Pilots who fly long distances through video goggles want an aircraft that they can bind to their radio and fly the same day. It should also lift a second camera or a small load. The product is an 8-inch FPV quadcopter, sold without battery, straps and propellers.

It is flown outdoors in dry weather, lands on grass and gravel, and sometimes crashes. Owners repair it themselves with hex keys and a soldering iron, so one broken arm must come off without disturbing the other three. It travels in a backpack with the propellers and video antenna removed.

It is a middle-priced product that competes with many like it. Cost matters a good deal, and may outweigh the last grams.

| Target or limit | Value |
|---|---|
| Yearly volume | 10,000 |
| Mass as sold | 630 g |
| Payload | 2 kg, besides a battery of up to 800 g |
| Thrust that each rotor mount must bear | 25 N upward |
| Total thrust in a burst | at least twice the loaded weight |
| Propellers (owner's) | 203 mm across, 5 mm bore, hub 6 mm thick |
| Battery (owner's) | six lithium cells, 22.2 V nominal, 25.2 V full, XT60 plug, 20 mm straps |
| Plan size when packed | 360 mm wide, 310 mm long |
| Camera view | set by hand from level to at least 35 degrees up |
| Video link | analogue, 5.8 GHz, 10 km in the open |
| Control link | 915 MHz, 10 km in the open |
| Repair | one arm replaceable alone |

## Design

**What the payload asks of the rotors**

I allow 0.75 kg for the craft with its wires, 0.05 kg for propellers, 0.8 kg for the battery and 2 kg of payload. That makes 3.6 kg, or 35.3 N. Each rotor hovers at 8.8 N and must give 17.7 N for twice the weight. The frame is sized for 25 N at each mount.

**Wide rather than square**

Four 203 mm discs must clear each other and the body. A square with the same 367 mm diagonal would leave about 12 mm between disc and nose. A 282 mm square would clear well, but would be 282 + 36 = 318 mm long over its 36 mm motors, beyond the 310 mm limit. I set the motors 282 mm apart across and 235 mm apart fore and aft. That leaves 32 mm between front and rear discs, and about 20 mm to the plates.

**A long, low body**

Battery and payload go on top, on rubber pads. Slung below, they would need legs; as it is, the craft stands on its lower screw heads. The load's 28 N passes through eight standoffs.

The two controllers make a stack 16.3 mm high, and the video transmitter is 12 mm high. One on the other they would need 28 mm. One behind the other they fit a 25 mm bay, whose height is set by the upright video plug, 20.3 mm above the deck, and the bend of its wires. The camera takes the nose and the antennas take the tail.

**Arms that bend 3 mm**

Each arm is a flat bar, 13 x 4.76 mm along its shank, held between deck and clamp plate. The clamped edge is about 144 mm from the motor. At 25 N the stress is 25 x 144 / 49 mm³ = 73 MPa, about a seventh of the yield of 7075-T6. The tip rises 25 x 144³ / (3 x 71,700 x 117) = 3.0 mm. A 3 mm bar would rise nearly 12 mm and tip the rotor by about 7 degrees.

Two screws cross each root. A brace on each side ties the front and rear arms together, 33 to 40 mm inboard of the motors, so that a fore-and-aft knock is shared.

**Ten flat pieces, 100,000 a year**

Carbon laminate would save about 100 g: 246 g of flat pieces x (1 - 1.6/2.75). But every outline would have to be routed. Aluminium is blanked in a press, anodises well, and suits the price. I keep to it, but the mass is for the buyer to accept.

The arms are 7075-T6. The deck, clamp plate, top plate, nose skid and braces are 6061-T6, 1.9 mm thick, with windows where no screw needs metal. The arm is flat and symmetrical through its thickness, so one blank turned over serves both hands. Its 3.2 mm screw holes are drilled, because a punch for them would be thinner than the strip.

The standoffs are turned from 5.5 mm bar. Camera plates, lead covers and tail mount are injection moulded, in glass-filled nylon, ASA and TPU, with draft on their walls. The pads are die cut.

**Thrust, torque and current**

A 203 mm disc giving 25 N needs 444 W ideally, and about 740 W at a figure of merit of 0.6. At some 18,500 rpm that is 0.38 N·m. A bought 2812 motor of 1050 rpm/V gives 9.1 mN·m/A: 0.27 N·m at 30 A and 0.41 N·m at its 45 A peak. Unloaded it turns at 1050 x 22.2 = 23,300 rpm, so it drives the propeller directly, without a reducer. Thrust reaches its 685 bearings along the shaft; 25 N is about a tenth of one bearing's static rating. The M5 stud stands 12 mm above its seat: 6 for the hub, 5 for the owner's low lock nut and a pitch of 0.8. A 10 mm stud would leave 4 mm over the hub, so the nut's locking ring would miss the thread and the propeller could come off.

Each speed controller channel is rated at 60 A. The narrow place is the battery plug, also 60 A. Loaded hover takes about 30 A and a 70 N burst about 85 A. Four motors at 45 A could draw up to 180 A, so the firmware allows 120 A for 5 s in a minute and holds the r.m.s. current to 60 A. Continuous thrust is then about 70 x (60/85)^(2/3) = 55 N.

**A camera held by friction**

Two upright plates hold a 19 mm camera between them. A row of notches would give fixed steps; instead, curved spring washers press each plate on the case with 12 N. At a friction of 0.2 and a radius of about 4 mm, two sides hold 19 N·mm, against roughly 0.4 N·mm from the camera's weight. Pegs inside the plates stop it at 0 and 40 degrees.

**Antennas behind the metal**

The metal plates would screen an antenna inside the body. A soft mount on the rear standoffs carries the video antenna's SMA jack, pointing 36 degrees up, and the 915 MHz dipole across the tail. The dipole's foot keys it, so that its tips can't swing up into the propellers.

The 2.5 W video transmitter gives 34 dBm. Over 10 km at 5.8 GHz 128 dB is lost, leaving -94 dBm before antenna gain, so the ground station needs a directional antenna.

**Boards and leads**

The speed controller lies lowest, near the arms' leads. The flight controller stands above it, and silicone grommets soften the motors' vibration for both. The flight controller feeds the camera and receiver from a 5 V rail and the transmitter from a 9 V rail, each with its own fuse. A 35 V capacitor steadies the 25.2 V supply.

Three 18 AWG leads run along each arm under a cover. Two 12 AWG battery leads are tied to the deck, so that a pull on the plug doesn't reach the solder. The video antenna's lead has its slack in a loop of 10 mm radius over the transmitter.

**Building and mending it**

1. Lay the arms on the clamp plate, add the deck with its pressed-in nuts, then the screws, nose skid, standoffs and braces.
2. Screw on the motors from below; fit the receiver, transmitter, tail mount and antennas.
3. Fit the speed controller, solder the leads and glue on the covers; then fit the flight controller and camera.
4. Test, then close the top plate. Its notch is open to the tail, so it lifts off without unsoldering the battery leads.

To change an arm, take off the top plate and flight controller, unsolder three leads, take out two root screws and two brace screws, and ease the stack screw. The root is forked round that screw and slides outward.

**Check against the brief**

| Target | Verdict |
|---|---|
| 10,000 a year, middle price | processes suit the volume; price not shown: parts, tools and labour must be costed before release |
| Mass 630 g | missed: motors 327 g, flat pieces 246 g, the rest about 145 g; about 720 g, and some 750 g with the wires. Carbon would still leave about 650 g: will the buyer take 750 g at this price? |
| Payload 2 kg with 800 g battery | allowed for in the thrust and the standoffs; to be tested in flight |
| 25 N at each mount | arm shank met, 73 MPa; root joint to be tested |
| Twice the loaded weight | 71 N needed; at 120 A about 70 x (120/85)^(2/3) = 88 N, in bursts only; to be tested |
| Propellers, battery | propellers met: 5 mm shaft, and a 12 mm stud for the 6 mm hub and a 5 mm lock nut; battery met: 35 V capacitor, XT60; one 20 mm strap passes under the top plate in the 35 mm between the front inner standoffs and the video plug, a second ahead of those standoffs |
| Packed 360 x 310 mm | met: about 325 x 280 mm |
| Camera 0 to 35 degrees | met: 0 to 40 degrees |
| Both links, 10 km | to be tested |
| One arm replaceable alone | met: the other three stay clamped, but the motor's leads need soldering and a new cover |

Weak spots remain. With motor and propeller, about 0.105 kg on a spring of 25 N / 3.0 mm, an arm rings at about 45 Hz, low enough to reach the gyro, so the filters need tuning in flight before release, and must be sold already set: the pilot is to bind the radio and fly the same day. The main supply has no fuse or switch; only the plug isolates it. A lead crushed in a crash could start a fire, but a fuse that blew in flight would drop the craft. Instead the red lead wears a woven polyester sleeve, 0.5 mm thick, from the cable tie to the plug, so that it doesn't lie bare against the metal top plate. Beside the black lead it takes 5.4 + 4.4 = 9.8 mm of the plate's 11.5 mm notch. It comes on the lead and isn't drawn. A leaflet in the box tells owners to unplug the battery after a crash. The boards are open to rain. The screw heads that the craft stands on will wear, and the owner needs their sockets to change an arm: landings on gravel are to be tested, and if a key then slips, the clamp plate must get feet. Crash strength isn't shown either; drop tests must cover the arms, the camera plates and the sleeved lead.

Not yet in the model that follows:

- the buyer's answer on mass: holds up its release, since even carbon would miss 630 g

design.py (build123d, millimetres) builds the pieces and their assembly, and ends with product, the parts list, where each made piece names the folder of its shop programs. Its other words: bodies: what moves as one, the first standing still; joins: how the copies of a body hold; joints: a tree, each at 0 in the pose drawn; holds_by: the pair that keeps a setting, or hand, or load; stops: copies that meet at the end of a range; cables: drawn only; order: each copy with the way it comes from, and how far; show: about six seconds of the product at work; in_place: wound, tied or threaded where it sits; carries: the load of its use; yearly: how many are made in a year; spec: the ratings, loads, sizes and flows of such a product; drives: what moves each axis; tools: tool points with their payload; balances: it walks, flies, swims or balances. Part 1 of 2:

FILE: design.py
"""8-inch long-range FPV quadcopter, as sold: without battery, straps and propellers. x is the craft's left, y aft."""
from math import atan2, cos, degrees, radians, sin, tan

from build123d import *


# Rotor layout
MOTOR_X, MOTOR_Y = 141, 117.5
SWEEP = 35  # of each arm from the cross axis
CORNERS = [(1, -1), (-1, -1), (-1, 1), (1, 1)]  # front left, front right, rear right, rear left
SIDES = (1, -1)

ARM_T, PLATE_T = 4.76, 1.9  # blanked from the stock strip nearest to 5 and 2
CHEEK_T, PAD_T = 3, 2
DRAFT, SHUT_OFF = 1, 3  # of the mouldings; the second where the mould's halves slide shut on each other
STANDOFF_D, STANDOFF_L, STANDOFF_THREAD = 5.5, 25, 8
Z_CLAMP = 1.65  # the craft stands on the button heads under its clamp plate
Z_ARM = Z_CLAMP + PLATE_T
Z_DECK = Z_ARM + ARM_T
Z_BAY = Z_DECK + PLATE_T
Z_TOP = Z_BAY + STANDOFF_L
Z_PAD = Z_TOP + PLATE_T
M3, M3_CORE, M3_HOLE, M2_HOLE, LEAD_IN = 3, 2.5, 3.2, 2.2, 0.3
PRESS_NUT_D, PRESS_NUT_H, PRESS_NUT_HOLE, PRESS_NUT_SHANK = 5.56, 1.5, 4.2, 1.5  # broaching nut KF2-M3, 4.4 or more from an edge
KNURL, KNURL_TEETH = (3.9, 4.3), 16  # its roots and crests; the crests cut on into the plate to 4.7
NOSE_POST, INNER_POST, TAIL_POST = (16, -93.5), (12.25, 38.5), (10, 104)
STACK = 30.5  # standard square of controllers
VTX_Y, VTX_PATTERN = 72, 25.5  # standard square of video transmitters

# Arm, from the motor axis: u toward the tip, v away from the brace. Corners are (u, v, radius).
ARM_W = 13
MOTOR_PCD, SHAFT_RELIEF = 19, 11  # standard foot of 28 mm motors
ARM_PAD = [(-18, ARM_W / 2, 12), (-8, 12.6, 4), (-1, 9.7, 3), (6.5, 12.2, 3), (18, 7.6, 22)]
ARM_TIP = (27, 0, 2)
TIP_WINDOW = [(11, -5.4, 1.3), (23, 0, 1.3), (11, 5.4, 1.3)]
ARM_LUG = [(-51, -ARM_W / 2, 5), (-43.5, -13.5, 3), (-30.5, -13.5, 3), (-24, -ARM_W / 2, 3)]
BRACE_SCREWS = [(-40.5, -9), (-33, -9)]  # through the lug, into press nuts under the brace
ROOT_WINDOW = [(-171, -5.6, 2), (-155, -5.6, 2), (-155, 10, 2), (-160, 10, 2)]
ROOT_SCREW = (-150, -5)  # into a press nut
ROOT_HEEL = [(-138, ARM_W / 2, 8), (-147, 14, 4), (-162.2, 14, 2.5), (-178.7, -9.6, 2.5)]  # butts on its twin at the centre line
ROOT_FORK = [(-159.8, -9.6, 1.95), (-159.8, -13.6, 1.95), (-165, -13.6, 1.9), (-165, -17.5, 1.9), (-157.5, -17.5, 4), (-153.5, -10.5, 5), (-143, -ARM_W / 2, 8)]  # slides off the eased stack screw
# The shank is solid: at 25 N of thrust it bears 73 MPa, a seventh of its yield, and bends 3 mm.
ARM_EDGE = [ARM_TIP, *ARM_PAD[::-1], *ROOT_HEEL, *ROOT_FORK, *ARM_LUG, *[(u, -v, r) for u, v, r in ARM_PAD]]

# Body plates: the left half from nose to tail, as (x, y, radius)
NOSE = [(7.5, -107, 3), (10, -110, 1.5), (15, -108.5, 5), (22, -95, 6)]
WAIST = [(18.5, 7, 8), (20.8, 12, 5), (20.8, 19.5, 5), (27.5, 28.5, 5), (17.5, 44, 4)]
DECK_NECK = (16.5, -85.5, 5)
DECK_TAIL = [(19.5, 50, 4), (19.5, 89, 4), (14.5, 97, 5), (15, 107.5, 3), (10, 110.5, 2), (5, 107, 3)]
SKID_TAIL = [(16.5, -86, 3)]
DECK_WINDOW = [(5, -84, 1.2), (13, -84, 1.2), (13, -72, 1.2)]
DECK_VENTS = [  # under the camera, in the neck, under the stack and under the transmitter
    [(6.5, -103, 3), (6.5, -88, 3)], [(1.5, -84, 1.2), (8.5, -70, 2)],
    [(8, -34.5, 3), (16, -27, 3), (10.5, -20, 3), (10.5, -13.5, 2)], [(11.5, -9, 4), (11.5, 9, 4)], [(10.5, 13.5, 2), (10.5, 20, 3), (16, 27, 3), (8, 34.5, 3)],
    [(8.5, 54, 3), (8.5, 63.5, 2), (15.5, 63.5, 2), (15.5, 80.5, 2), (8.5, 80.5, 2), (8.5, 87, 3)]]
CLAMP_VENTS = [[(8, -34.5, 3), (16, -27, 3), (11, -20, 3)], [(9.5, -8, 5), (9.5, 8, 5)], [(11, 20, 3), (16, 27, 3), (8, 34.5, 3)]]  # between the arms' screws
SKID_WINDOW = [(10, -103, 3), (10, -90, 3)]
PAD_WINDOW = [(7.3, -21, 2), (11.8, -21, 2), (11.8, 17, 2), (7.3, 17, 2)]  # in the top plate, under each side pad
TOP_EDGE = [(10.3, -93, 8.5), (10.3, -103.4, 1), (17, -101.5, 4), (21.3, -93, 6), (15.8, -84, 5), (15.8, -47, 10), (18, -39, 8), (15, -29, 10),
            (15, 27, 10), (18.3, 38, 12), (17, 50, 30), (13, 85, 10), (16.3, 94, 5), (15, 106, 5), (10, 112.5, 1.5)]
FRONT_WINDOW = [(0, -86, 2), (4.5, -82, 3), (4.8, -53, 3), (0, -48.5, 3)]
REAR_WINDOW = [(0, 42.5, 3), (5, 46, 3), (5.8, 62, 20), (3.6, 79.5, 3)]
LEAD_NOTCH = [(5.75, 108.5, 3), (5.75, 95, 3)]  # open to the tail, so that the plate lifts off the battery leads
SIDE_PAD = [(3.5, -27, 2), (10, -28, 4), (14.2, -20, 6), (14.2, 16, 8), (9.5, 24.5, 4), (2.6, 24, 2), (5.3, 12, 5), (2.2, 5, 4), (2.4, -3, 5), (5.4, -12, 6), (3, -20, 5)]
REAR_PAD = [(4.2, 80.5, 4), (8, 60, 4), (6, 53, 3), (7, 44.5, 1.5), (15.3, 45.5, 1.5), (15.5, 56, 20), (11.5, 89, 6), (4, 93.5, 6)]

# Brace: its rear half, from its inner edge
BRACE_X = 108.5
BRACE_EDGE = [(0, 90.5, 2), (11.5, 98.5, 3), (16.5, 90, 3), (9.5, 25, 80)]
BRACE_SLOT = [(6.8, 61, 1.5), (10.6, 61, 1.5), (13, 81.5, 1.5), (6.8, 78, 1.5)]

# Camera and its plates; the plate's corners are (aft of the pivot, above the deck, radius)
CAMERA_W, CAMERA_Y, CAMERA_Z = 19, -105, 12.5  # standard micro camera
CAMERA_FRONT, CAMERA_BACK = 5, 6
HOOD = [(CAMERA_FRONT, 14, 13), (19, 12.5, 11.5)]  # the faceted nose round the lens: ahead of the pivot, width, height
HOOD_BEVELS, LENS_D, LENS_SUNK, LENS_T = (1.5, 4), 6, 0.6, 2  # its upper and lower corners; the glass lies behind its rim
CAMERA_TILT, CAMERA_MOST = 10, 40
CAMERA_TAP = 4  # its M2 brass inserts
WASHER_D, WASHER_T, WASHER_STOCK = 5, 0.5, 0.15  # curved springs, 0.7 high when free, press the plates on the camera's sides
CHEEK_EDGE = [(0, STANDOFF_L, 2), (-15, 12, 4), (-5.5, 0, 1), (20, 0, 0.5), (15, 7, 5), (15, 18, 5), (20, STANDOFF_L, 0.5)]
CHEEK_RECESS, RECESS_DEPTH = [(-12, 12, 0.6), (1, 18.5, 0.6), (5.8, 12.5, 0.6), (4.5, 6, 0.6), (-4.3, 2.2, 0.6)], 0.8
SCREW_WELL, WELL_DEPTH = [(-6.5, 12, 0.5), (0.5, 16.7, 0.5), (4.3, 12.5, 0.5), (-0.5, 8.3, 0.5)], 1.8  # takes the camera screw's head flush
CHEEK_WINDOW = [(7.5, 7.5, 1.5), (12.5, 7.5, 1.5), (12.5, 15, 4), (10, 20, 1.2), (7.5, 15, 4)]
CHEEK_X, WELL_FLOOR = (CAMERA_W + CHEEK_T) / 2, CAMERA_W / 2 + CHEEK_T - WELL_DEPTH
TAB_L, TAB_PLAY, TAB_SHORT = 5, 0.2, 0.2
LOW_TABS, HIGH_TAB = (3, 14), 15
STOP_D, STOP_H, STOP_DROP = 2, 1.2, 7  # pegs inside the plates meet the camera's back when it is level, and its front at full tilt

# Motor 2812, 1050 rpm/V, 12 teeth and 14 magnets, bought whole and balanced; heights from the top of the arm
BASE_D, BASE_T, SCOOP_D = 29, 3, 12.6
STEP_D, TUBE_D, TUBE_H, WEB_D = 15, 13, 15.4, 9.6  # bearing tube
SHAFT_D, BEARING_D, BEARING_W, RACE_D, BALL_D = 5, 11, 5, 6.9, 1.6  # bearing 685
Z_LOW_BEARING, Z_HIGH_BEARING = 1, TUBE_H - BEARING_W
STATOR_D, STATOR_H, Z_STATOR, TEETH = 28, 12, 5, 12
YOKE_D, TOOTH_W, SHOE_T, SLOT_GAP, COIL_END, COIL_GAP = 16.4, 2.2, 1, 1.6, 0.75, 0.5
MAGNETS, MAGNET_T, MAGNET_ARC, AIR_GAP = 14, 1.5, 18, 0.2  # N48SH
LEDGE_W, LEDGE_T, COMB_H = 0.7, 0.5, 3  # the magnets stand on a ledge, between the teeth of a comb
RING_BORE = STATOR_D + 2 * (AIR_GAP + MAGNET_T)
BELL_D, BELL_BORE, RING_LIP = 36, 34.4, 1
Z_CROWN = Z_STATOR + STATOR_H
Z_RIM, Z_SHOULDER, Z_HUB, Z_SEAT = 19, 20, 20.4, 21
STUD_L, STUD_CHAMFER = 12, 0.4  # M5 x 0.8, for a 6 mm propeller hub and a low lock nut
Z_TIP = Z_SEAT + STUD_L
HUB_D, SEAT_D = 14, 9
SERRATIONS, SERRATION = 16, 0.4  # bite the propeller's hub
COIL_ROOM = (10, 26.4, 1.9)  # inner and outer diameter, depth; clears the coils by more than the O-ring gives
SPOKE_PAIRS, SPOKE_W, SPOKE_ROOT, SPOKE_SPLAY, WINDOW_D, WINDOW_R = 5, 1.5, 1.3, 9, 33.4, 1.1
COLLAR_D, COLLAR_T, SHIM_T, CORD, CORD_SET = 7, 0.6, 0.2, 1, 0.8  # the O-ring preloads the bearings
Z_COLLAR = Z_CROWN - COLLAR_T
GLUE_GAP, SHAFT_TAP = 0.02, 6  # the tap takes the M3 retaining screw

# Controller stack
BOARD_T, GROMMET_D, GROMMET_HOLE, GROMMET_THIN, GROMMET_THICK = 1.6, 6.4, 4, 1.6, 3
STACK_NUT, STACK_NUT_H = (5.9, 6.4), 2.4  # knurled, and run down by hand so that the grommets stay soft: its roots and crests, its height
ESC_W, ESC_TAB, FC_W, BOARD_R = 42, (12, 4), 38, 3
Z_ESC = Z_BAY + PRESS_NUT_H + GROMMET_THIN
Z_FC = Z_ESC + BOARD_T + 2 * GROMMET_THICK
MOTOR_PAD_X, MOTOR_PAD_PITCH, MOTOR_PAD, BATTERY_PAD = 18.6, 3.9, (3.6, 2.9), (2.7, 22.5)
SOLDER_H, STRIP = 1.6, (2.3, 33, 4)  # an insulating strip guards the six motor pads of each side: width, length, height
SOCKET_DEPTH, SOCKET_H, PLUG_OUT = 4.25, 2.9, 2  # JST SH, 1 mm pitch
SOCKET_EDGE = FC_W / 2 - 0.5
CAMERA_SOCKET_X, RECEIVER_SOCKET_X, USB_Y = 4, -7.5, -6.6
VIDEO_WAYS, VIDEO_PITCH, VIDEO_AT = 5, 2, (16.2, 5.3)  # JST PH, upright on the flight controller: no other lead fits it
VIDEO_SOCKET, VIDEO_PLUG = (11.9, 4.5, 6), 2  # length, width and height; the plug stands so far out
LINK_WAYS = 10  # battery rail and ground take two 1 A contacts each
CAPACITOR_D, CAPACITOR_L, CAPACITOR_Y = 10, 20, 30.5
TIE_Y, TIE_W, TIE_T, TIE_LEAD = 45, 2.5, 1, (4.6, 10.6)  # binds the power leads (x, above the deck) on the capacitor

# Rear bay
VTX_W, VTX_L, VTX_R, VTX_BASE, VTX_BOARD, SINK_H = 37, 32, 1.5, 6.8, 1.2, 4  # a closed aluminium case round its board
VTX_SOCKET_Y = 4.5  # aft of its middle
SINK_GROOVES, SINK_GROOVE = 7, (1.4, 1.2, 2.8)  # width, depth and pitch
RECEIVER, RECEIVER_Y, TAPE_T = (18, 10, 3.5), 94, 1
MMCX_D, MMCX_PIN, MMCX_SOCKET_L, MMCX_PLUG_L, MMCX_FERRULE = 3.6, 2.4, 2.5, 3.5, (2.6, 3)  # in the back of the transmitter
MMCX_RISE, COAX_D = 45, 1.8  # the angled plug's RG178 lead rises to the right
COAX_LOOP, COAX_LOOP_R, COAX_DIP = (-9, 82, 15.3), 10, (103, 10.5)  # its slack lies in a loop over the transmitter (x, y, above the deck), and dips to the jack
# Upright coaxial socket with an angled plug: body across, socket's height, plug's height, pin across, ferrule across, ferrule's reach
UFL, UFL_AT = (2.6, 1.2, 1.6, 1.6, 1.4, 3), (3.5, RECEIVER_Y + 2)  # on the receiver

# Tail mount and antennas
SLEEVE_D, SEAT_PLAY, BRIDGE_W, BRIDGE_R, BRIDGE_FOOT = 8.8, 0.3, 15, 2, (103, 109)
SLEEVE_GRIP, SLEEVE_CRUSH = 0.1, 0.05  # the sleeves stretch over the standoffs, and each plate squeezes an end
SMA_Y, SMA_Z, SMA_RISE, SMA_D, SMA_AF, SMA_WALL = 118, Z_BAY + 19, 36, 6.35, 8, 2.5  # SMA, 1/4-36
SEAT_HALF = 6.5
BAR_Y, BAR_Z, BAR_L, BAR_D, BAR_END_R = 141, Z_BAY + 8, 46, 6, 1
STRUT_ROOT, STRUT_END = (11, 5.6), (19, 5)  # x and diameter
DIPOLE_HUB, DIPOLE_WIRE, DIPOLE_END, DIPOLE_TIP, DIPOLE_BEND = 3.5, 1.7, (74, -15, -3), (2.8, 13), (2.5, 10)  # it bends so far past the bar, at that radius
DIPOLE_STUB = (2.6, 6)  # the foot of the T keys it, so that its tips can't swing up into the propellers
CLIP_BORE, CLIP_MOUTH, CLIP_LIP = DIPOLE_HUB + 0.2, DIPOLE_HUB - 0.6, 10
STEM_D, BOOT = 4, (6, 14)
STEM_KNEE, STEM_BEND_R, STEM_RISE, STEM_L = 48, 40, 17, 125  # one bend above the boot, then straight to the cap
MUSHROOM_D, MUSHROOM_H, MUSHROOM_RIM, MUSHROOM_RISE, MUSHROOM_NECK, MUSHROOM_BOSS = 38, 14, 2, 45, (6, 14), 10
MUSHROOM_SEAM = (33, 0.5)  # between its floor and its dome: diameter, width
XT60, XT60_COVER, XT60_PITCH = (15.6, 8.1, 12), 8, 7.2  # XT60 battery plug
XT60_AT, XT60_WAY = (4.5, 122, Z_BAY + 46), (0.1, 0.5, 0.85)

# Wiring
PHASE_D, PHASE_PITCH, POWER_D, SIGNAL_D = 2.2, 2.25, 4.4, 1  # 18, 12 and 28 AWG in silicone
COVER_FROM, COVER_TO, COVER_H, COVER_TOP_W, COVER_WALL = -134, -48, 3.5, 12, 1.1  # over the motor leads, on top of the arm
COVER_WINDOWS, COVER_WINDOW, COVER_PITCH = 10, (4.8, 7.5, 0.5), 8

ABOVE = (Align.CENTER, Align.CENTER, Align.MIN)
BELOW = (Align.CENTER, Align.CENTER, Align.MAX)
FLIP = Rot(180, 0, 0)


def on_arm(u, v, corner=(1, 1)):
    """The place (x, y) of a point of the arm at that corner."""
    c, s = cos(radians(SWEEP)), sin(radians(SWEEP))
    return corner[0] * (MOTOR_X + u * c - v * s), corner[1] * (MOTOR_Y + u * s + v * c)


def arm_plane(corner, z, up=1):
    """On the motor's axis, with x toward the arm's tip."""
    return Plane((*on_arm(0, 0, corner), z), x_dir=(corner[0] * cos(radians(SWEEP)), corner[1] * sin(radians(SWEEP)), 0), z_dir=(0, 0, up))


def pair(x, y):
    return [(side * x, y) for side in SIDES]


def four(x, y, middle=0):
    return [(i * x, middle + j * y) for i, j in CORNERS]


def across(half):
    """A left half with its mirror image about x = 0."""
    return half + [(-x, y, r) for x, y, r in reversed(half) if x]


def mirrored(corners):
    """A left outline and its twin on the right."""
    return [[(side * x, y, r) for x, y, r in corners] for side in SIDES]


def along(half):
    """The mirror image of a run of corners about y = 0, in reverse."""
    return [(x, -y, r) for x, y, r in reversed(half)]


def outline(corners):
    """A face through corners (x, y, radius)."""
    with BuildSketch() as sketch:
        with BuildLine():
            FilletPolyline([c[:2] for c in corners], radius=[c[2] for c in corners], close=True)
        make_face()
    face = sketch.face()
    return face if face.normal_at().Z > 0 else -face


INNER_POSTS = four(*INNER_POST)
POSTS = pair(*NOSE_POST) + INNER_POSTS + pair(*TAIL_POST)
STACK_HOLES = four(STACK / 2, STACK / 2)
VTX_TAPS = four(VTX_PATTERN / 2, VTX_PATTERN / 2)
VTX_HOLES = [(x, VTX_Y + y) for x, y in VTX_TAPS]
ROOT_HOLES = four(*on_arm(*ROOT_SCREW))
TIE_HOLES = pair(TIE_LEAD[0] + POWER_D / 2 + TIE_T, TIE_Y)
BRACE_HOLES = [on_arm(*screw, corner) for corner in CORNERS for screw in BRACE_SCREWS]
ARM_HOLES = [*[tuple(hole.position)[:2] for hole in PolarLocations(MOTOR_PCD / 2, 4, 45)], ROOT_SCREW, tuple(arm_plane((1, 1), 0).to_local_coords(Vector(*INNER_POST)))[:2], *BRACE_SCREWS]
SLOT = (TAB_L + TAB_PLAY, CHEEK_T + TAB_PLAY)
TABS = [(y, 0, -1) for y in LOW_TABS] + [(HIGH_TAB, STANDOFF_L, 1)]
STOPS = [Vector(0, CAMERA_Z) + Vector(aft, -STOP_DROP).rotate(Axis.Z, -tilt) for aft, tilt in ((CAMERA_BACK + STOP_D / 2, 0), (-CAMERA_FRONT - STOP_D / 2, CAMERA_MOST))]

# The flat plates: edge, windows, round holes by diameter, and slots for the camera plates' tabs
DECK = {"edge": across([*NOSE, DECK_NECK, *along(WAIST), *WAIST, *DECK_TAIL]),
        "windows": mirrored(DECK_WINDOW) + [across(vent) for vent in DECK_VENTS],
        "holes": {M3_HOLE: POSTS + VTX_HOLES + TIE_HOLES, PRESS_NUT_HOLE: ROOT_HOLES + STACK_HOLES},
        "slots": [place for y in LOW_TABS for place in pair(CHEEK_X, CAMERA_Y + y)]}
CLAMP_PLATE = {"edge": across(along(WAIST) + WAIST), "windows": [across(vent) for vent in CLAMP_VENTS], "holes": {M3_HOLE: INNER_POSTS + STACK_HOLES + ROOT_HOLES}}
NOSE_SKID = {"edge": across(NOSE + SKID_TAIL), "windows": [across(SKID_WINDOW)], "holes": {M3_HOLE: pair(*NOSE_POST)}}
TOP_PLATE = {"edge": across(TOP_EDGE + LEAD_NOTCH), "windows": [across(FRONT_WINDOW), across(REAR_WINDOW), *mirrored(PAD_WINDOW)],
             "holes": {M3_HOLE: POSTS}, "slots": pair(CHEEK_X, CAMERA_Y + HIGH_TAB)}
BRACE = {"edge": BRACE_EDGE + along(BRACE_EDGE), "windows": [BRACE_SLOT, along(BRACE_SLOT)], "holes": {PRESS_NUT_HOLE: [(x - BRACE_X, y) for x, y in BRACE_HOLES if x > 0]}}


def rising(origin, angle):
    """Its z points aft and up at that angle."""
    return Plane(origin, x_dir=(1, 0, 0), z_dir=(0, cos(radians(angle)), sin(radians(angle))))


SMA_PLANE = rising((0, SMA_Y, SMA_Z), SMA_RISE)
STEM_PLANE = rising(SMA_PLANE.offset(STEM_KNEE).origin, STEM_RISE)
MUSHROOM_PLANE = rising(STEM_PLANE.offset(STEM_L).origin, MUSHROOM_RISE)
SEAT_TOP, SEAT_FOOT = [tuple(SMA_PLANE.from_local_coords((0, side * SEAT_HALF, 0)))[1:] for side in (-1, 1)]
BRIDGE = [SEAT_FOOT, SEAT_TOP, (TAIL_POST[1] + 1, SEAT_TOP[1]), *[(y, BAR_Z) for y in BRIDGE_FOOT]]
MMCX_EXIT = Plane((0, 0, MMCX_SOCKET_L + MMCX_PLUG_L / 2), x_dir=(0, 0, 1), z_dir=Vector(-1, 0).rotate(Axis.Z, MMCX_RISE)).offset(MMCX_D / 2 + MMCX_FERRULE[1])
XT60_PLANE = Plane(XT60_AT, x_dir=(XT60_WAY[1], -XT60_WAY[0], 0), z_dir=XT60_WAY)


# Frame

def make_arm():
    """Flat, so that one piece turned over serves both hands."""
    with BuildPart() as arm:
        extrude(outline(ARM_EDGE), ARM_T / 2, both=True)
        for window in (TIP_WINDOW, ROOT_WINDOW):
            extrude(outline(window), ARM_T, both=True, mode=Mode.SUBTRACT)
        Hole(SHAFT_RELIEF / 2)
        with Locations(ARM_HOLES):
            Hole(M3_HOLE / 2)
    return arm.part


def flat_plate(edge, windows, holes, slots=()):
    with BuildPart() as plate:
        with BuildSketch():
            add(outline(edge))
            for window in windows:
                add(outline(window), mode=Mode.SUBTRACT)
            for slot in slots:
                with Locations(slot):
                    SlotOverall(*SLOT, rotation=90, mode=Mode.SUBTRACT)
        extrude(amount=PLATE_T)
        for d, places in holes.items():
            with Locations(places):
                Hole(d / 2)
    return plate.part


def make_deck():
    return flat_plate(**DECK)


def make_clamp_plate():
    return flat_plate(**CLAMP_PLATE)


def make_nose_skid():
    return flat_plate(**NOSE_SKID)


def make_top_plate():
    return flat_plate(**TOP_PLATE)


def make_brace():
    return flat_plate(**BRACE)


def cheek_pocket(corners, depth):
    with BuildPart() as pocket:
        extrude(Pos(0, 0, CHEEK_T / 2) * outline(corners), -depth, taper=SHUT_OFF)
    return pocket.part


def make_left_camera_plate():
    """Parted at its middle plane; +z is the outside."""
    with BuildPart() as plate:
        extrude(outline(CHEEK_EDGE), CHEEK_T / 2, both=True, taper=DRAFT)
        for y, z, way in TABS:
            with BuildSketch(Plane((y, z - way * LEAD_IN, 0), x_dir=(1, 0, 0), z_dir=(0, way, 0))):
                SlotOverall(TAB_L, CHEEK_T)
            extrude(amount=LEAD_IN + PLATE_T - TAB_SHORT)
        levels = plate.edges().group_by(Axis.Y)
        chamfer(levels[0] + levels[-1], LEAD_IN)
        add(cheek_pocket(CHEEK_RECESS, RECESS_DEPTH), mode=Mode.SUBTRACT)
        add(cheek_pocket(SCREW_WELL, WELL_DEPTH), mode=Mode.SUBTRACT)
        extrude(outline(CHEEK_WINDOW), CHEEK_T / 2, both=True, taper=-DRAFT, mode=Mode.SUBTRACT)
        with Locations((0, CAMERA_Z)):
            Hole(M2_HOLE / 2)
        with Locations([stop - Vector(0, 0, CHEEK_T / 2) for stop in STOPS]):
            Cylinder(STOP_D / 2, STOP_H, align=BELOW)
    return plate.part


def make_right_camera_plate():
    with BuildPart() as plate:
        add(make_left_camera_plate())
        mirror(about=Plane.XY, mode=Mode.REPLACE)
    return plate.part


def make_standoff():
    with BuildPart() as standoff:
        Cylinder(STANDOFF_D / 2, STANDOFF_L, align=ABOVE)
        chamfer(standoff.edges().filter_by(GeomType.CIRCLE), LEAD_IN)
        Hole(M3_CORE / 2)
        for end in (Pos(0, 0, STANDOFF_L), FLIP):
            with Locations(end):
                Cylinder(M3 / 2, STANDOFF_THREAD, align=BELOW, mode=Mode.SUBTRACT)
    return standoff.part


def make_side_pad():
    with BuildPart() as pad:
        extrude(outline(SIDE_PAD), PAD_T / 2, both=True)
    return pad.part


def make_rear_pad():
    with BuildPart() as pad:
        extrude(outline(across(REAR_PAD)), PAD_T)
    return pad.part


def bridge_block(profile, width=BRIDGE_W, rounded=True):
    """A side view (y, z), so wide at the parting, with flanks that lean in; its upper edges are rounded."""
    lean = STANDOFF_L * tan(radians(SHUT_OFF))
    with BuildPart() as block:
        with BuildSketch(Plane.YZ):
            Polygon(*profile, align=None)
        extrude(amount=width, both=True)
        with BuildSketch(Plane.XZ):
            Polygon((width / 2, BAR_Z), (width / 2 - lean, BAR_Z + STANDOFF_L), (lean - width / 2, BAR_Z + STANDOFF_L), (-width / 2, BAR_Z), align=None)
        extrude(amount=-BAR_Y, mode=Mode.INTERSECT)
        if rounded:
            fillet(block.edges().filter_by(lambda e: e.center().Z > SMA_Z - 1 and e.center().Y > TAIL_POST[1] + 2), BRIDGE_R)
    return block.part


def dipole_groove():
    """The dipole snaps in from below, past a lip at each end, and its foot passes forward."""
    with BuildPart() as groove:
        for length, mouth in ((BAR_L, CLIP_MOUTH), (BAR_L - 2 * CLIP_LIP, CLIP_BORE)):
            with BuildSketch(Plane.YZ.shift_origin((0, BAR_Y, BAR_Z))):
                Circle(CLIP_BORE / 2)
                Polygon((mouth / 2, 0), (-mouth / 2, 0), (-mouth / 2, -CLIP_BORE / 2), (-CLIP_BORE / 2 - LEAD_IN, -BAR_D / 2), (CLIP_BORE / 2 + LEAD_IN, -BAR_D / 2), (mouth / 2, -CLIP_BORE / 2), align=None)
            extrude(amount=length / 2, both=True)
        with BuildSketch(Plane.XZ.offset(-BAR_Y).shift_origin((0, BAR_Y, BAR_Z))):
            with Locations((0, -BAR_D / 2)):
                SlotCenterToCenter(BAR_D, DIPOLE_STUB[0] + SEAT_PLAY, rotation=90)
        extrude(amount=BAR_D / 2 + LEAD_IN)
    return groove.part


def sma_hole():
    with BuildPart() as hole:
        with Locations(SMA_PLANE):
            Cylinder((SMA_D + SEAT_PLAY) / 2, SMA_WALL, align=BELOW)
    return hole.part


def make_tail_mount():
    """Grips the rear standoffs; carries the SMA jack, and the dipole on two round struts. Parted at the struts' axes."""
    inside = [tuple(SMA_PLANE.from_local_coords((0, side * STANDOFF_L, -SMA_WALL)))[1:] for side in SIDES]
    slot_w = SMA_AF + SEAT_PLAY + 2 * (SMA_Z - BAR_Z) * tan(radians(SHUT_OFF))
    with BuildPart() as mount:
        add(bridge_block(BRIDGE))
        add(bridge_block([*inside, (0, BAR_Z)], slot_w, rounded=False), mode=Mode.SUBTRACT)  # holds the jack's hexagon while the antenna is screwed on
        add(sma_hole(), mode=Mode.SUBTRACT)
        with BuildSketch(Plane.XY.offset(BAR_Z)) as sleeves:
            with Locations(pair(*TAIL_POST)):
                Circle(SLEEVE_D / 2)
        extrude(amount=Z_TOP + SLEEVE_CRUSH - BAR_Z, taper=DRAFT)
        extrude(sleeves.sketch, Z_BAY - SLEEVE_CRUSH - BAR_Z, taper=DRAFT)
        for side in SIDES:
            root, end = Vector(side * STRUT_ROOT[0], TAIL_POST[1], BAR_Z), Vector(side * STRUT_END[0], BAR_Y, BAR_Z)
            with Locations(Plane(root, x_dir=(0, 0, -1), z_dir=end - root)):
                Cone(STRUT_ROOT[1] / 2, STRUT_END[1] / 2, (end - root).length, align=ABOVE)
        with Locations(Pos(0, BAR_Y, BAR_Z) * Rot(0, 90, 0)):
            Cylinder(BAR_D / 2, BAR_L)
        ends = mount.edges().group_by(Axis.X)
        fillet(ends[0] + ends[-1], BAR_END_R)
        add(dipole_groove(), mode=Mode.SUBTRACT)
        with Locations(pair(*TAIL_POST)):
            Cylinder((STANDOFF_D - SLEEVE_GRIP) / 2, Z_PAD, align=ABOVE, mode=Mode.SUBTRACT)
        chamfer(mount.edges().group_by(Axis.Z)[0], LEAD_IN)
    return mount.part


def cover_room():
    """For three leads side by side."""
    foot, top = ARM_W / 2 - COVER_WALL, COVER_TOP_W / 2 - COVER_WALL
    with BuildPart() as room:
        with BuildSketch(Plane.YZ.offset(COVER_FROM)):
            add(outline(across([(foot, -COVER_WALL, 0.1), (foot, 0, 1), (top, COVER_H - COVER_WALL, 0.5)])))
        extrude(amount=COVER_TO - COVER_FROM)
    return room.part


def make_lead_cover():
    """A flat-topped channel with a row of oblong windows; z = 0 is the top of the arm."""
    length, middle = COVER_TO - COVER_FROM, (COVER_FROM + COVER_TO) / 2
    with BuildPart() as cover:
        with BuildSketch(Plane.YZ.offset(COVER_FROM)) as section:
            Trapezoid(ARM_W, COVER_H, degrees(atan2(2 * COVER_H, ARM_W - COVER_TOP_W)), align=(Align.CENTER, Align.MIN))
            fillet(section.vertices().group_by(Axis.Y)[-1], COVER_WALL)
        extrude(amount=length)
        add(cover_room(), mode=Mode.SUBTRACT)
        with BuildSketch(Plane.XY.offset(COVER_H)):
            with Locations((middle, 0)), GridLocations(COVER_PITCH, 0, COVER_WINDOWS, 1):
                RectangleRounded(*COVER_WINDOW)
        extrude(amount=-COVER_WALL, taper=SHUT_OFF, mode=Mode.SUBTRACT)
    return cover.part


# Motor

def base_foot():
    """Four legs; the leads leave and the air enters between them."""
    with BuildSketch() as foot:
        Circle(BASE_D / 2)
        with PolarLocations(BASE_D / 2, 4):
            Circle(SCOOP_D / 2, mode=Mode.SUBTRACT)
    return foot.sketch


def make_motor_base():
    seat = BEARING_D / 2
    with BuildPart() as base:
        extrude(base_foot(), BASE_T)
        Cylinder(STEP_D / 2, Z_STATOR, align=ABOVE)
        Cylinder(TUBE_D / 2, TUBE_H, align=ABOVE)
        Hole(WEB_D / 2)
        Cylinder(seat, Z_LOW_BEARING + BEARING_W, align=ABOVE, mode=Mode.SUBTRACT)
        with Locations((0, 0, Z_HIGH_BEARING)):
            Cylinder(seat, BEARING_W, align=ABOVE, mode=Mode.SUBTRACT)
        rings = base.edges().filter_by(GeomType.CIRCLE).group_by(Axis.Z)
        chamfer(rings[-1] + rings[0].filter_by(lambda e: abs(e.radius - seat) < 0.01), LEAD_IN)
        with PolarLocations(MOTOR_PCD / 2, 4, 45):
            Cylinder(M3 / 2, BASE_T, align=ABOVE, mode=Mode.SUBTRACT)
    return base.part


def bell_windows():
    """Ten air windows between five forked pairs of spokes."""
    with BuildSketch() as windows:
        Circle(WINDOW_D / 2)
        Circle(HUB_D / 2, mode=Mode.SUBTRACT)
        with PolarLocations(0, SPOKE_PAIRS):
            with Locations([Pos(0, side * SPOKE_ROOT) * Rot(0, 0, side * SPOKE_SPLAY) for side in SIDES]):
                Rectangle(BELL_D / 2, SPOKE_W, align=(Align.MIN, Align.CENTER), mode=Mode.SUBTRACT)
        fillet(windows.vertices(), WINDOW_R)
    return windows.sketch


def make_bell():
    skirt, roof = Z_STATOR + RING_LIP, Z_CROWN + COIL_ROOM[2]
    with BuildPart() as bell:
        with BuildSketch(Plane.XZ):
            Polygon((SHAFT_D / 2, Z_CROWN), (COIL_ROOM[0] / 2, Z_CROWN), (COIL_ROOM[0] / 2, roof), (COIL_ROOM[1] / 2, roof), (RING_BORE / 2 - MAGNET_T / 2, Z_CROWN),
                    (BELL_BORE / 2, Z_CROWN), (BELL_BORE / 2, skirt), (BELL_D / 2, skirt), (BELL_D / 2, Z_RIM - LEAD_IN), (BELL_D / 2 - LEAD_IN, Z_RIM),
                    (COIL_ROOM[1] / 2, Z_SHOULDER), (HUB_D / 2, Z_HUB), (SEAT_D / 2, Z_HUB), (SEAT_D / 2, Z_SEAT), (SHAFT_D / 2, Z_SEAT), align=None)
        revolve(axis=Axis.Z)
        extrude(bell_windows(), Z_SEAT, mode=Mode.SUBTRACT)
        with Locations((0, 0, Z_SEAT)), PolarLocations(SEAT_D / 2, SERRATIONS):
            Box(SEAT_D - SHAFT_D - 1, SERRATION, SERRATION, rotation=(45, 0, 0), mode=Mode.SUBTRACT)
    return bell.part


def make_flux_ring():
    """Sits in the bell's skirt up to its lip; its comb sets the pitch of the magnets."""
    with BuildPart() as ring:
        Cylinder(BELL_BORE / 2, STATOR_H, align=ABOVE)
        with Locations((0, 0, -LEDGE_T)):
            Cylinder(BELL_D / 2, LEDGE_T + RING_LIP, align=ABOVE)
        Hole(RING_BORE / 2 - LEDGE_W)
        with Locations((0, 0, COMB_H)):
            Cylinder(RING_BORE / 2, STATOR_H, align=ABOVE, mode=Mode.SUBTRACT)
        with BuildPart(mode=Mode.PRIVATE) as pocket:
            with BuildSketch(Plane.XZ):
                with Locations((RING_BORE / 2, 0)):
                    Rectangle(MAGNET_T, COMB_H, align=(Align.MAX, Align.MIN))
            revolve(axis=Axis.Z, revolution_arc=MAGNET_ARC)
        with PolarLocations(0, MAGNETS):
            add(pocket.part, mode=Mode.SUBTRACT)
    return ring.part


def make_shaft():
    """From below: the journal, a collar, the seat that is knurled into the bell's hub, and the propeller stud."""
    with BuildPart() as shaft:
        for d, low, high in ((SHAFT_D, Z_LOW_BEARING, Z_TIP), (COLLAR_D, Z_COLLAR, Z_CROWN)):
            with Locations((0, 0, low)):
                Cylinder(d / 2, high - low, align=ABOVE)
        chamfer(shaft.edges().sort_by(Axis.Z)[-1], STUD_CHAMFER)
        chamfer(shaft.edges().sort_by(Axis.Z)[0], LEAD_IN)
        with Locations((0, 0, Z_LOW_BEARING)):
            Cylinder(M3 / 2, SHAFT_TAP, align=ABOVE, mode=Mode.SUBTRACT)
    return shaft.part


def make_stator_core():
    with BuildPart() as core:
        with BuildSketch():
            Circle(STATOR_D / 2)
            Circle(STATOR_D / 2 - SHOE_T, mode=Mode.SUBTRACT)
            with PolarLocations(STATOR_D / 2, TEETH, 180 / TEETH):
                Rectangle(4 * SHOE_T, SLOT_GAP, mode=Mode.SUBTRACT)
            with PolarLocations(0, TEETH):
                Rectangle((STATOR_D - SHOE_T) / 2, TOOTH_W, align=(Align.MIN, Align.CENTER))
            Circle(YOKE_D / 2)
            Circle(TUBE_D / 2 + GLUE_GAP, mode=Mode.SUBTRACT)
        extrude(amount=STATOR_H)
    return core.part


def make_winding():
    """Twelve coils, four a phase, joined by their cross-overs under the yoke."""
    with BuildPart() as coil:
        for r in (YOKE_D / 2 + 0.1, STATOR_D / 2 - SHOE_T - 0.5):
            with BuildSketch(Plane.YZ.offset(r)):
                with Locations((0, STATOR_H / 2)):
                    RectangleRounded(2 * r * sin(radians(180 / TEETH)) - COIL_GAP, STATOR_H + 2 * COIL_END, 1.4)
        loft(ruled=True)
        Box(STATOR_D, TOOTH_W, STATOR_H, align=ABOVE, mode=Mode.SUBTRACT)
    with BuildPart() as winding:
        with BuildSketch(Plane.XY.offset(-COIL_END + 0.1)):
            Circle(YOKE_D / 2 + 0.8)
            Circle(STEP_D / 2 + 0.2, mode=Mode.SUBTRACT)
        extrude(amount=COIL_END - 0.2)
        with PolarLocations(0, TEETH):
            add(coil.part)
    return winding.part


def make_magnet():
    with BuildPart() as magnet:
        with BuildSketch(Plane.XZ):
            with Locations((RING_BORE / 2 - GLUE_GAP, 0)):
                Rectangle(MAGNET_T - GLUE_GAP, STATOR_H, align=(Align.MAX, Align.MIN))
        revolve(axis=Axis.Z, revolution_arc=MAGNET_ARC)
    return magnet.part


def make_ring(bore, outer, height):
    """A shim, washer or spacer."""
    with BuildPart() as ring:
        Cylinder(outer / 2, height, align=ABOVE)
        Hole(bore / 2)
    return ring.part


def make_bearing_ring(outer):
    """The balls are drawn as one bead on the outer ring, and run in the inner ring's groove."""
    with BuildPart() as ring:
        add(make_ring(RACE_D + 0.3, BEARING_D, BEARING_W) if outer else make_ring(SHAFT_D, RACE_D, BEARING_W))
        with Locations((0, 0, BEARING_W / 2)):
            Torus((SHAFT_D + BEARING_D) / 4, BALL_D / 2 + (0 if outer else 0.02), mode=Mode.ADD if outer else Mode.SUBTRACT)
    return ring.part


def make_o_ring():
    with BuildPart() as ring:
        Torus((SHAFT_D + CORD) / 2, CORD / 2)
    return ring.part


# Fasteners

def make_screw(d, length):
    """Button head: ISO 7380 in M3, and the like in M2."""
    head, high, key = {3: (5.7, 1.65, 2), 2: (3.5, 1.3, 1.3)}[d]
    with BuildPart() as screw:
        with BuildSketch(Plane.XZ):
            with BuildLine():
                Polyline((key * 0.65, high), (0, high), (0, -length), (d / 2 - 0.3, -length), (d / 2, 0.3 - length), (d / 2, 0), (head / 2, 0), (head / 2, 0.25))
                RadiusArc((head / 2, 0.25), (key * 0.65, high), -d)
            make_face()
        revolve(axis=Axis.Z)
        with BuildSketch(Plane.XY.offset(high)):
            RegularPolygon(key / 2, 6, major_radius=False)
        extrude(amount=-2 * high / 3, mode=Mode.SUBTRACT)
    return screw.part


def make_panel_nut():
    with BuildPart() as nut:
        with BuildSketch():
            RegularPolygon(SMA_AF / 2, 6, major_radius=False)
        extrude(amount=2)
        Hole(SMA_D / 2)
    return nut.part


def knurl(roots, crests):
    with BuildSketch() as section:
        Polygon(*[Vector((roots, crests)[k % 2] / 2, 0).rotate(Axis.Z, k * 180 / KNURL_TEETH) for k in range(2 * KNURL_TEETH)], align=None)
    return section.sketch


def make_stack_nut():
    with BuildPart() as nut:
        extrude(knurl(*STACK_NUT), STACK_NUT_H)
        Hole(M3 / 2)
    return nut.part


def make_curved_spring():
    """As fitted: its crown under the screw's head, its two edges on the plate."""
    with BuildPart() as spring:
        with BuildSketch(Plane.XZ):
            with BuildLine():
                for z in (0, WASHER_STOCK):
                    SagittaArc((-WASHER_D / 2, z), (WASHER_D / 2, z), WASHER_T - WASHER_STOCK)
                for side in SIDES:
                    Line((side * WASHER_D / 2, 0), (side * WASHER_D / 2, WASHER_STOCK))
            make_face()
        extrude(amount=WASHER_D, both=True)
        Cylinder(WASHER_D / 2, WASHER_D, mode=Mode.INTERSECT)
        Hole(M2_HOLE / 2)
    return spring.part


def make_press_nut():
    """Its knurled shank broaches the hole, and keeps it from turning."""
    with BuildPart() as nut:
        Cylinder(PRESS_NUT_D / 2, PRESS_NUT_H, align=ABOVE)
        extrude(knurl(*KNURL), -PRESS_NUT_SHANK)
        Hole(M3 / 2)
    return nut.part


# Electrics

def make_grommet():
    with BuildPart() as grommet:
        Cylinder(GROMMET_D / 2, GROMMET_THIN, align=BELOW)
        Cylinder(GROMMET_HOLE / 2, BOARD_T, align=ABOVE)
        with Locations((0, 0, BOARD_T)):
            Cylinder(GROMMET_D / 2, GROMMET_THICK, align=ABOVE)
        Hole(M3 / 2)
    return grommet.part


def make_flight_controller():
    with BuildPart() as board:
        with BuildSketch():
            RectangleRounded(FC_W, FC_W, BOARD_R)
        extrude(amount=BOARD_T)
        with Locations(STACK_HOLES):
            Hole(GROMMET_HOLE / 2)
    return board.part


def make_socket(ways):
    """JST SH side-entry socket with its plug in it; the mouth lies on y = 0 and faces -y."""
    with BuildPart() as socket:
        Box(ways + 2, SOCKET_DEPTH, SOCKET_H, align=(Align.CENTER, Align.MIN, Align.MIN))
        with Locations((0, 0, SOCKET_H / 2)):
            Box(ways + 1, PLUG_OUT, SOCKET_H - 0.6, align=(Align.CENTER, Align.MAX, Align.CENTER))
    return socket.part


def make_video_socket():
    """JST PH socket with its plug in it, mouth toward +z; the keyway lies in the wall toward -y."""
    length, width, height = VIDEO_SOCKET
    with BuildPart() as socket:
        Box(length, width, height + VIDEO_PLUG, align=ABOVE)
        with Locations((0, -width / 2, height)):
            Box(length - 5, 1, height / 2, align=BELOW, mode=Mode.SUBTRACT)
    return socket.part


def make_speed_controller():
    """Four bridges of six transistors on top; processors and gate drivers below."""
    with BuildPart() as esc:
        with BuildSketch():
            RectangleRounded(ESC_W, ESC_W, BOARD_R)
            with Locations((0, ESC_W / 2)):
                RectangleRounded(ESC_TAB[0], 2 * ESC_TAB[1], 1)
        extrude(amount=BOARD_T)
        with Locations((0, 0, BOARD_T)):
            with Locations(pair(8.6, 0)):
                with GridLocations(5.4, 5.8, 3, 4):
                    Box(4.9, 5.2, 1, align=ABOVE)
            with GridLocations(2.6, 4, 4, 1), Locations((0, 15), (0, -15)):
                Box(1.6, 3.2, 1, align=ABOVE)
        with GridLocations(14, 10, 2, 2):
            with GridLocations(6, 0, 2, 1):
                Box(4, 4, 0.9, align=BELOW)
        with Locations(STACK_HOLES):
            Hole(GROMMET_HOLE / 2)
    return esc.part


def make_solder_pad(length, width):
    with BuildPart() as pad:
        Box(length, width, SOLDER_H, align=ABOVE)
        fillet(pad.edges().filter_by(lambda e: e.center().Z > 0.1), 1.1)
    return pad.part


def make_terminal_strip():
    """Stands on the speed controller's edge, astride its motor pads."""
    with BuildPart() as strip:
        Box(*STRIP, align=ABOVE)
        with GridLocations(0, MOTOR_PAD_PITCH, 1, 6):
            Box(STRIP[0], MOTOR_PAD[1], SOLDER_H, align=ABOVE, mode=Mode.SUBTRACT)
    return strip.part


def make_capacitor():
    """Lies on the deck, with its legs soldered under the battery tab."""
    reach = CAPACITOR_Y - BATTERY_PAD[1]
    with BuildPart() as capacitor:
        with BuildSketch(Plane.XZ):
            Circle(CAPACITOR_D / 2)
        extrude(amount=-CAPACITOR_L)
        fillet(capacitor.edges().filter_by(GeomType.CIRCLE), 0.8)
        with BuildSketch(Plane.XZ):
            with Locations(pair(2.5, Z_ESC - Z_BAY - CAPACITOR_D / 2 - 0.3)):
                Circle(0.3)
        extrude(amount=reach)
    return capacitor.part


def make_cable_tie():
    """Through the deck and over the power leads, so that a pull on the plug doesn't reach their pads."""
    x, top = TIE_LEAD[0] + POWER_D / 2, TIE_LEAD[1] + POWER_D / 2
    with BuildPart() as tie:
        for skin, mode in ((TIE_T, Mode.ADD), (0, Mode.SUBTRACT)):
            loop = across([(x + skin, -PLATE_T - skin, 0.1 + skin), (x + skin, top + skin, POWER_D / 2 + skin)])
            extrude(Plane.XZ * outline(loop), TIE_W / 2, both=True, mode=mode)
        with Locations((x, 0, 5)):
            Box(3.6, 4.4, 4, align=(Align.MIN, Align.CENTER, Align.CENTER))
    return tie.part


def make_transmitter_case():
    """The lower half of the case, tapped from below, with a pocket for the side socket; its inside is left undrawn."""
    with BuildPart() as case:
        with BuildSketch():
            RectangleRounded(VTX_W, VTX_L, VTX_R)
        extrude(amount=VTX_BASE)
        with Locations(VTX_TAPS):
            Hole(M3 / 2)
        with Locations((VTX_W / 2, VTX_SOCKET_Y, VTX_BASE)):
            Box(VIDEO_SOCKET[2], VIDEO_SOCKET[0], VIDEO_SOCKET[1], align=(Align.MAX, Align.CENTER, Align.MAX), mode=Mode.SUBTRACT)
    return case.part


def make_transmitter():
    with BuildPart() as vtx:
        with BuildSketch():
            RectangleRounded(VTX_W, VTX_L, VTX_R)
        extrude(amount=VTX_BOARD)
    return vtx.part


def make_heat_sink():
    """The upper half of the case, grooved along the air stream."""
    width, depth, pitch = SINK_GROOVE
    with BuildPart() as sink:
        with BuildSketch():
            RectangleRounded(VTX_W, VTX_L, VTX_R)
        extrude(amount=SINK_H)
        chamfer(sink.edges().group_by(Axis.Z)[-1], 0.6)
        with Locations((0, 0, SINK_H)), GridLocations(pitch, 0, SINK_GROOVES, 1):
            Box(width, VTX_L, depth, align=BELOW, mode=Mode.SUBTRACT)
    return sink.part


def make_mmcx_plug():
    """Angled, and is pushed in from aft; z = 0 is the back of the transmitter."""
    with BuildPart() as plug:
        with Locations((0, 0, MMCX_SOCKET_L)):
            Cylinder(MMCX_PIN / 2, MMCX_SOCKET_L - 0.5, align=BELOW)
            Cylinder(MMCX_D / 2, MMCX_PLUG_L, align=ABOVE)
        with Locations(MMCX_EXIT):
            Cylinder(MMCX_FERRULE[0] / 2, MMCX_D / 2 + MMCX_FERRULE[1], align=BELOW)
    return plug.part


def make_coax_socket():
    body, height, _, pin, _, _ = UFL
    with BuildPart() as socket:
        Box(body, body, height / 3, align=ABOVE)
        Cylinder(body / 2 - 0.1, height, align=ABOVE)
        with Locations((0, 0, height)):
            Hole(pin / 2, 2 * height / 3)
    return socket.part


def make_coax_plug():
    """Is pushed on from above, and its lead leaves aft; z = 0 is the socket's foot."""
    body, low, height, pin, ferrule, reach = UFL
    with BuildPart() as plug:
        with Locations((0, 0, low)):
            Box(body, body, height, align=ABOVE)
            Cylinder(pin / 2, 0.6 * low, align=BELOW)
        with BuildSketch(Plane.XZ):
            with Locations((0, low + height / 2)):
                Circle(ferrule / 2)
        extrude(amount=-reach)
    return plug.part


def make_receiver():
    with BuildPart() as receiver:
        Box(*RECEIVER, align=ABOVE)
        fillet(receiver.edges().filter_by(Axis.X), 1)
    return receiver.part


def make_foam_tape():
    with BuildPart() as tape:
        Box(RECEIVER[0] - 2, RECEIVER[1] - 2, TAPE_T, align=ABOVE)
    return tape.part


def make_camera():
    """The pivot is the x axis, and the lens looks toward -y out of a faceted nose."""
    upper, lower = HOOD_BEVELS
    with BuildPart() as camera:
        with BuildSketch(Plane.XZ.offset(CAMERA_FRONT)):
            RectangleRounded(CAMERA_W, CAMERA_W, 2)
        extrude(amount=-CAMERA_FRONT - CAMERA_BACK)
        for ahead, width, height in HOOD:
            with BuildSketch(Plane.XZ.offset(ahead)) as section:
                Rectangle(width, height)
                chamfer(section.vertices().group_by(Axis.Y)[-1], upper)
                chamfer(section.vertices().group_by(Axis.Y)[0], lower)
        loft(ruled=True)
        with BuildSketch(Plane.XZ.offset(HOOD[-1][0])):
            Circle(LENS_D / 2)
        extrude(amount=-LENS_SUNK - LENS_T, mode=Mode.SUBTRACT)
        with Locations((0, CAMERA_BACK, 5)):
            Box(6, 2, 3, align=(Align.CENTER, Align.MIN, Align.CENTER))
        with Locations([Plane((side * CAMERA_W / 2, 0, 0), z_dir=(side, 0, 0)) for side in SIDES]):
            Hole(2 / 2, CAMERA_TAP)
    return camera.part


def make_lens():
    with BuildPart() as lens:
        with BuildSketch(Plane.XZ.offset(HOOD[-1][0] - LENS_SUNK)):
            Circle(LENS_D / 2)
        extrude(amount=-LENS_T)
    return lens.part


def make_sma_jack():
    """Bulkhead jack; z = 0 is the outer face of the wall."""
    with BuildPart() as jack:
        with BuildSketch(Plane.XY.offset(-SMA_WALL)):
            RegularPolygon(SMA_AF / 2, 6, major_radius=False)
        extrude(amount=-2)
        with Locations((0, 0, -SMA_WALL)):
            Cylinder(SMA_D / 2, SMA_WALL + 7, align=ABOVE)
            Cylinder(3.6 / 2, 8, align=BELOW)
    return jack.part


def make_sma_plug():
    with BuildPart() as plug:
        with BuildSketch(Plane.XY.offset(3)):
            RegularPolygon(SMA_AF / 2, 6, major_radius=False)
        extrude(amount=8)
        with Locations((0, 0, 11)):
            Cylinder(BOOT[0] / 2, 4, align=ABOVE)
        Cylinder(SMA_D / 2, 7, align=ABOVE, mode=Mode.SUBTRACT)
    return plug.part

def make_antenna_stem():
    """Semi-rigid coaxial cable in a sleeve."""
    boot = SMA_PLANE.offset(15)
    with BuildPart() as stem:
        with BuildLine():
            FilletPolyline(boot.offset(BOOT[1]).origin, STEM_PLANE.origin, STEM_PLANE.offset(STEM_L - MUSHROOM_NECK[1]).origin, radius=STEM_BEND_R)
        with BuildSketch(boot.offset(BOOT[1])):
            Circle(STEM_D / 2)
        sweep()
        with Locations(boot):
            Cylinder(BOOT[0] / 2, BOOT[1], align=ABOVE)
    return stem.part


def make_mushroom():
    """The cap over the antenna's lobes, with its seam and drain holes; its neck leaves a round boss in line with the stem."""
    r, rim = MUSHROOM_D / 2, MUSHROOM_RIM
    with BuildPart() as cap:
        with BuildSketch(Plane.XZ):
            with BuildLine():
                Polyline((0, MUSHROOM_H), (0, 0), (r - rim, 0))
                RadiusArc((r - rim, 0), (r, rim), -rim)
                EllipticalCenterArc((0, rim), r, MUSHROOM_H - rim, arc_size=90)
            make_face()
        revolve(axis=Axis.Z)
        with BuildSketch():
            Circle(MUSHROOM_SEAM[0] / 2)
            Circle(MUSHROOM_SEAM[0] / 2 - MUSHROOM_SEAM[1], mode=Mode.SUBTRACT)
        extrude(amount=MUSHROOM_SEAM[1], mode=Mode.SUBTRACT)
        with PolarLocations(7.5, 4, 45):
            Cylinder(0.6, 2, align=ABOVE, mode=Mode.SUBTRACT)
        with Locations(Rot(STEM_RISE - MUSHROOM_RISE, 0, 0)):
            Sphere(MUSHROOM_BOSS / 2)
            Cylinder(MUSHROOM_NECK[0] / 2, MUSHROOM_NECK[1], align=BELOW)
    return cap.part


def make_dipole():
    """Half-wave dipole for 915 MHz, with a sleeve in the middle and caps on its ends."""
    root, knee, end = Vector(BAR_L / 2, 0, 0), Vector(BAR_L / 2 + DIPOLE_BEND[0], 0, 0), Vector(DIPOLE_END)
    tip = Plane(end, z_dir=end - knee)
    with BuildPart() as dipole:
        with BuildLine():
            FilletPolyline(root, knee, tip.offset(-DIPOLE_TIP[1]).origin, radius=DIPOLE_BEND[1])
        with BuildSketch(Plane.YZ.offset(root.X)):
            Circle(DIPOLE_WIRE / 2)
        sweep()
        with Locations(tip):
            Cylinder(DIPOLE_TIP[0] / 2, DIPOLE_TIP[1], align=BELOW)
        fillet(dipole.edges().filter_by(GeomType.CIRCLE).sort_by(Axis.X)[-1], 1)
        with BuildSketch(Plane.YZ):
            Circle(DIPOLE_HUB / 2)
        extrude(amount=root.X)
        mirror(about=Plane.YZ)
        with BuildSketch(Plane.XZ):
            Circle(DIPOLE_STUB[0] / 2)
        extrude(amount=DIPOLE_STUB[1])
    return dipole.part


def xt60_section(wall=0):
    """Two bevelled corners key the plug."""
    w, h, bevel = XT60[0] / 2 - wall, XT60[1] / 2 - wall, 2.4
    return outline([(w, -h, 0.5), (w, h, 0.5), (bevel - w, h, 0.5), (-w, h - bevel, 0.5), (-w, bevel - h, 0.5), (bevel - w, -h, 0.5)])


def make_xt60_housing():
    with BuildPart() as housing:
        extrude(xt60_section(), XT60[2])
        extrude(Pos(0, 0, XT60[2]) * xt60_section(0.7), -8, mode=Mode.SUBTRACT)
        with Locations([(0, side * XT60[1] / 2, 4) for side in SIDES]):  # finger grips
            Box(8, 0.8, 4.5, mode=Mode.SUBTRACT)
        with Locations(pair(XT60_PITCH / 2, 0)):
            Hole(3.5 / 2)
    return housing.part


def make_xt60_pin():
    with BuildPart() as pin:
        Cylinder(3.5 / 2, XT60[2] - 1, align=ABOVE)
        fillet(pin.edges().sort_by(Axis.Z)[-1], 1)
        Cylinder(POWER_D / 2, 4, align=BELOW)
    return pin.part


def make_xt60_cover():
    with BuildPart() as cover:
        extrude(xt60_section(), -XT60_COVER)
        chamfer(cover.edges().group_by(Axis.Z)[0], 0.4)
        with Locations(pair(XT60_PITCH / 2, 0)):
            Hole(POWER_D / 2 + 0.05)
    return cover.part


MOTORS = [arm_plane(corner, Z_DECK).location for corner in CORNERS]
CAMERA = Pos(0, CAMERA_Y, Z_BAY + CAMERA_Z) * Rot(-CAMERA_TILT, 0, 0)
Z_VTX = Z_BAY + VTX_BASE
VTX_SOCKET = Plane((VTX_W / 2 - VIDEO_SOCKET[2], VTX_Y + VTX_SOCKET_Y, Z_VTX - VIDEO_SOCKET[1] / 2), x_dir=(0, 1, 0), z_dir=(1, 0, 0))
MMCX_PLANE = rising((0, VTX_Y + VTX_L / 2, Z_VTX + VTX_BOARD + MMCX_D / 2 - 0.3), 0)
UFL_FOOT = Vector(*UFL_AT, Z_BAY + TAPE_T + RECEIVER[2])
MOTOR_PADS = [place for k in range(3) for place in four(MOTOR_PAD_X, (k + 0.5) * MOTOR_PAD_PITCH)]

if __name__ == "__main__":
    arm, brace, standoff, side_pad, cover = make_arm(), make_brace(), make_standoff(), make_side_pad(), make_lead_cover()
    base, bell, flux_ring, shaft = make_motor_base(), make_bell(), make_flux_ring(), make_shaft()
    core, winding, magnet, o_ring = make_stator_core(), make_winding(), make_magnet(), make_o_ring()
    outer_ring, inner_ring = make_bearing_ring(outer=True), make_bearing_ring(outer=False)
    top_shim, end_shim, washer = make_ring(SHAFT_D, COLLAR_D, SHIM_T), make_ring(3, 6, 0.5), make_curved_spring()
    screw = {length: make_screw(3, length) for length in (5, 8, 10, 14, 25)}
    camera_screw, nut, press_nut, grommet = make_screw(2, 5), make_stack_nut(), make_press_nut(), make_grommet()
    link_socket, video_socket, strip = make_socket(LINK_WAYS), make_video_socket(), make_terminal_strip()
    motor_pad, battery_pad, pin = make_solder_pad(*MOTOR_PAD), make_solder_pad(4.6, 4.6), make_xt60_pin()
    assembly = Compound(children=[
        Pos(0, 0, Z_DECK) * make_deck(),  # Deck-1
        Pos(0, 0, Z_CLAMP) * make_clamp_plate(),  # Clamp plate-1
        Pos(0, 0, Z_TOP) * make_top_plate(),  # Top plate-1
        Pos(0, 0, Z_DECK - PLATE_T) * make_nose_skid(),  # Nose skid-1
        *[arm_plane((i, j), Z_ARM + ARM_T / 2, i * j).location * arm for i, j in CORNERS],  # Arm
        *[Rot(0, 0, turn) * Pos(BRACE_X, 0, Z_CLAMP) * brace for turn in (0, 180)],  # Brace
        Pos(CHEEK_X, CAMERA_Y, Z_BAY) * Plane.YZ.location * make_left_camera_plate(),  # Left camera plate-1
        Pos(-CHEEK_X, CAMERA_Y, Z_BAY) * Plane.YZ.location * make_right_camera_plate(),  # Right camera plate-1
        *[Pos(x, y, Z_BAY) * standoff for x, y in POSTS],  # Standoff
        *[Pos(0, 0, Z_PAD + PAD_T / 2) * Rot(0, turn, 0) * side_pad for turn in (0, 180)],  # Side pad
        Pos(0, 0, Z_PAD) * make_rear_pad(),  # Rear pad-1
        make_tail_mount(),  # Tail mount-1
        *[Pos(x, y) * face * press_nut for face, holes in ((Pos(0, 0, Z_BAY), ROOT_HOLES + STACK_HOLES), (Pos(0, 0, Z_CLAMP) * FLIP, BRACE_HOLES)) for x, y in holes],  # Press nut
        *[Pos(x, y, Z_CLAMP) * FLIP * screw[10] for x, y in ROOT_HOLES],  # Arm screw
        *[Pos(x, y, Z_CLAMP) * FLIP * screw[14] for x, y in INNER_POSTS],  # Post screw
        *[Pos(x, y, Z_DECK - PLATE_T) * FLIP * screw[10] for x, y in pair(*NOSE_POST)],  # Nose screw
        *[Pos(x, y, Z_DECK) * FLIP * screw[8] for x, y in pair(*TAIL_POST)],  # Tail screw
        *[Pos(x, y, Z_PAD) * screw[8] for x, y in POSTS],  # Top screw
        *[Pos(x, y, Z_DECK) * screw[8] for x, y in BRACE_HOLES],  # Brace screw
        *[motor * base for motor in MOTORS],  # Motor base
        *[motor * Pos(0, 0, Z_STATOR) * core for motor in MOTORS],  # Stator core
        *[motor * Pos(0, 0, Z_STATOR) * winding for motor in MOTORS],  # Stator winding
        *[motor * Pos(0, 0, z) * outer_ring for z in (Z_LOW_BEARING, Z_HIGH_BEARING) for motor in MOTORS],  # Bearing outer ring
        *[motor * Pos(0, 0, z) * inner_ring for z in (Z_LOW_BEARING, Z_HIGH_BEARING) for motor in MOTORS],  # Bearing inner ring
        *[motor * bell for motor in MOTORS],  # Bell
        *[motor * Pos(0, 0, Z_STATOR) * flux_ring for motor in MOTORS],  # Flux ring
        *[motor * Pos(0, 0, Z_STATOR) * Rot(0, 0, k * 360 / MAGNETS) * magnet for motor in MOTORS for k in range(MAGNETS)],  # Magnet
        *[motor * shaft for motor in MOTORS],  # Shaft
        *[motor * Pos(0, 0, Z_COLLAR - CORD_SET / 2) * o_ring for motor in MOTORS],  # O-ring
        *[motor * Pos(0, 0, TUBE_H) * top_shim for motor in MOTORS],  # Top shim
        *[motor * Pos(0, 0, Z_LOW_BEARING) * FLIP * end_shim for motor in MOTORS],  # End shim
        *[motor * Pos(0, 0, Z_LOW_BEARING - 0.5) * FLIP * screw[5] for motor in MOTORS],  # Shaft screw
        *[motor * hole * Pos(0, 0, -ARM_T) * FLIP * screw[8] for motor in MOTORS for hole in PolarLocations(MOTOR_PCD / 2, 4, 45)],  # Motor screw
        *[motor * cover for motor in MOTORS],  # Lead cover
        *[Pos(x, y, Z_CLAMP) * FLIP * screw[25] for x, y in STACK_HOLES],  # Stack screw
        *[Pos(x, y, Z_FC + BOARD_T + GROMMET_THIN) * nut for x, y in STACK_HOLES],  # Stack nut
        *[Pos(x, y) * level * grommet for level in (Pos(0, 0, Z_ESC), Pos(0, 0, Z_FC + BOARD_T) * FLIP) for x, y in STACK_HOLES],  # Grommet
        Pos(0, 0, Z_ESC) * make_speed_controller(),  # Speed controller-1
        *[Pos(x, y, Z_ESC + BOARD_T) * motor_pad for x, y in MOTOR_PADS],  # Motor pad
        *[Pos(side * (ESC_W - STRIP[0]) / 2, 0, Z_ESC + BOARD_T) * strip for side in SIDES],  # Terminal strip
        *[Pos(x, y, Z_ESC + BOARD_T) * battery_pad for x, y in pair(*BATTERY_PAD)],  # Battery pad
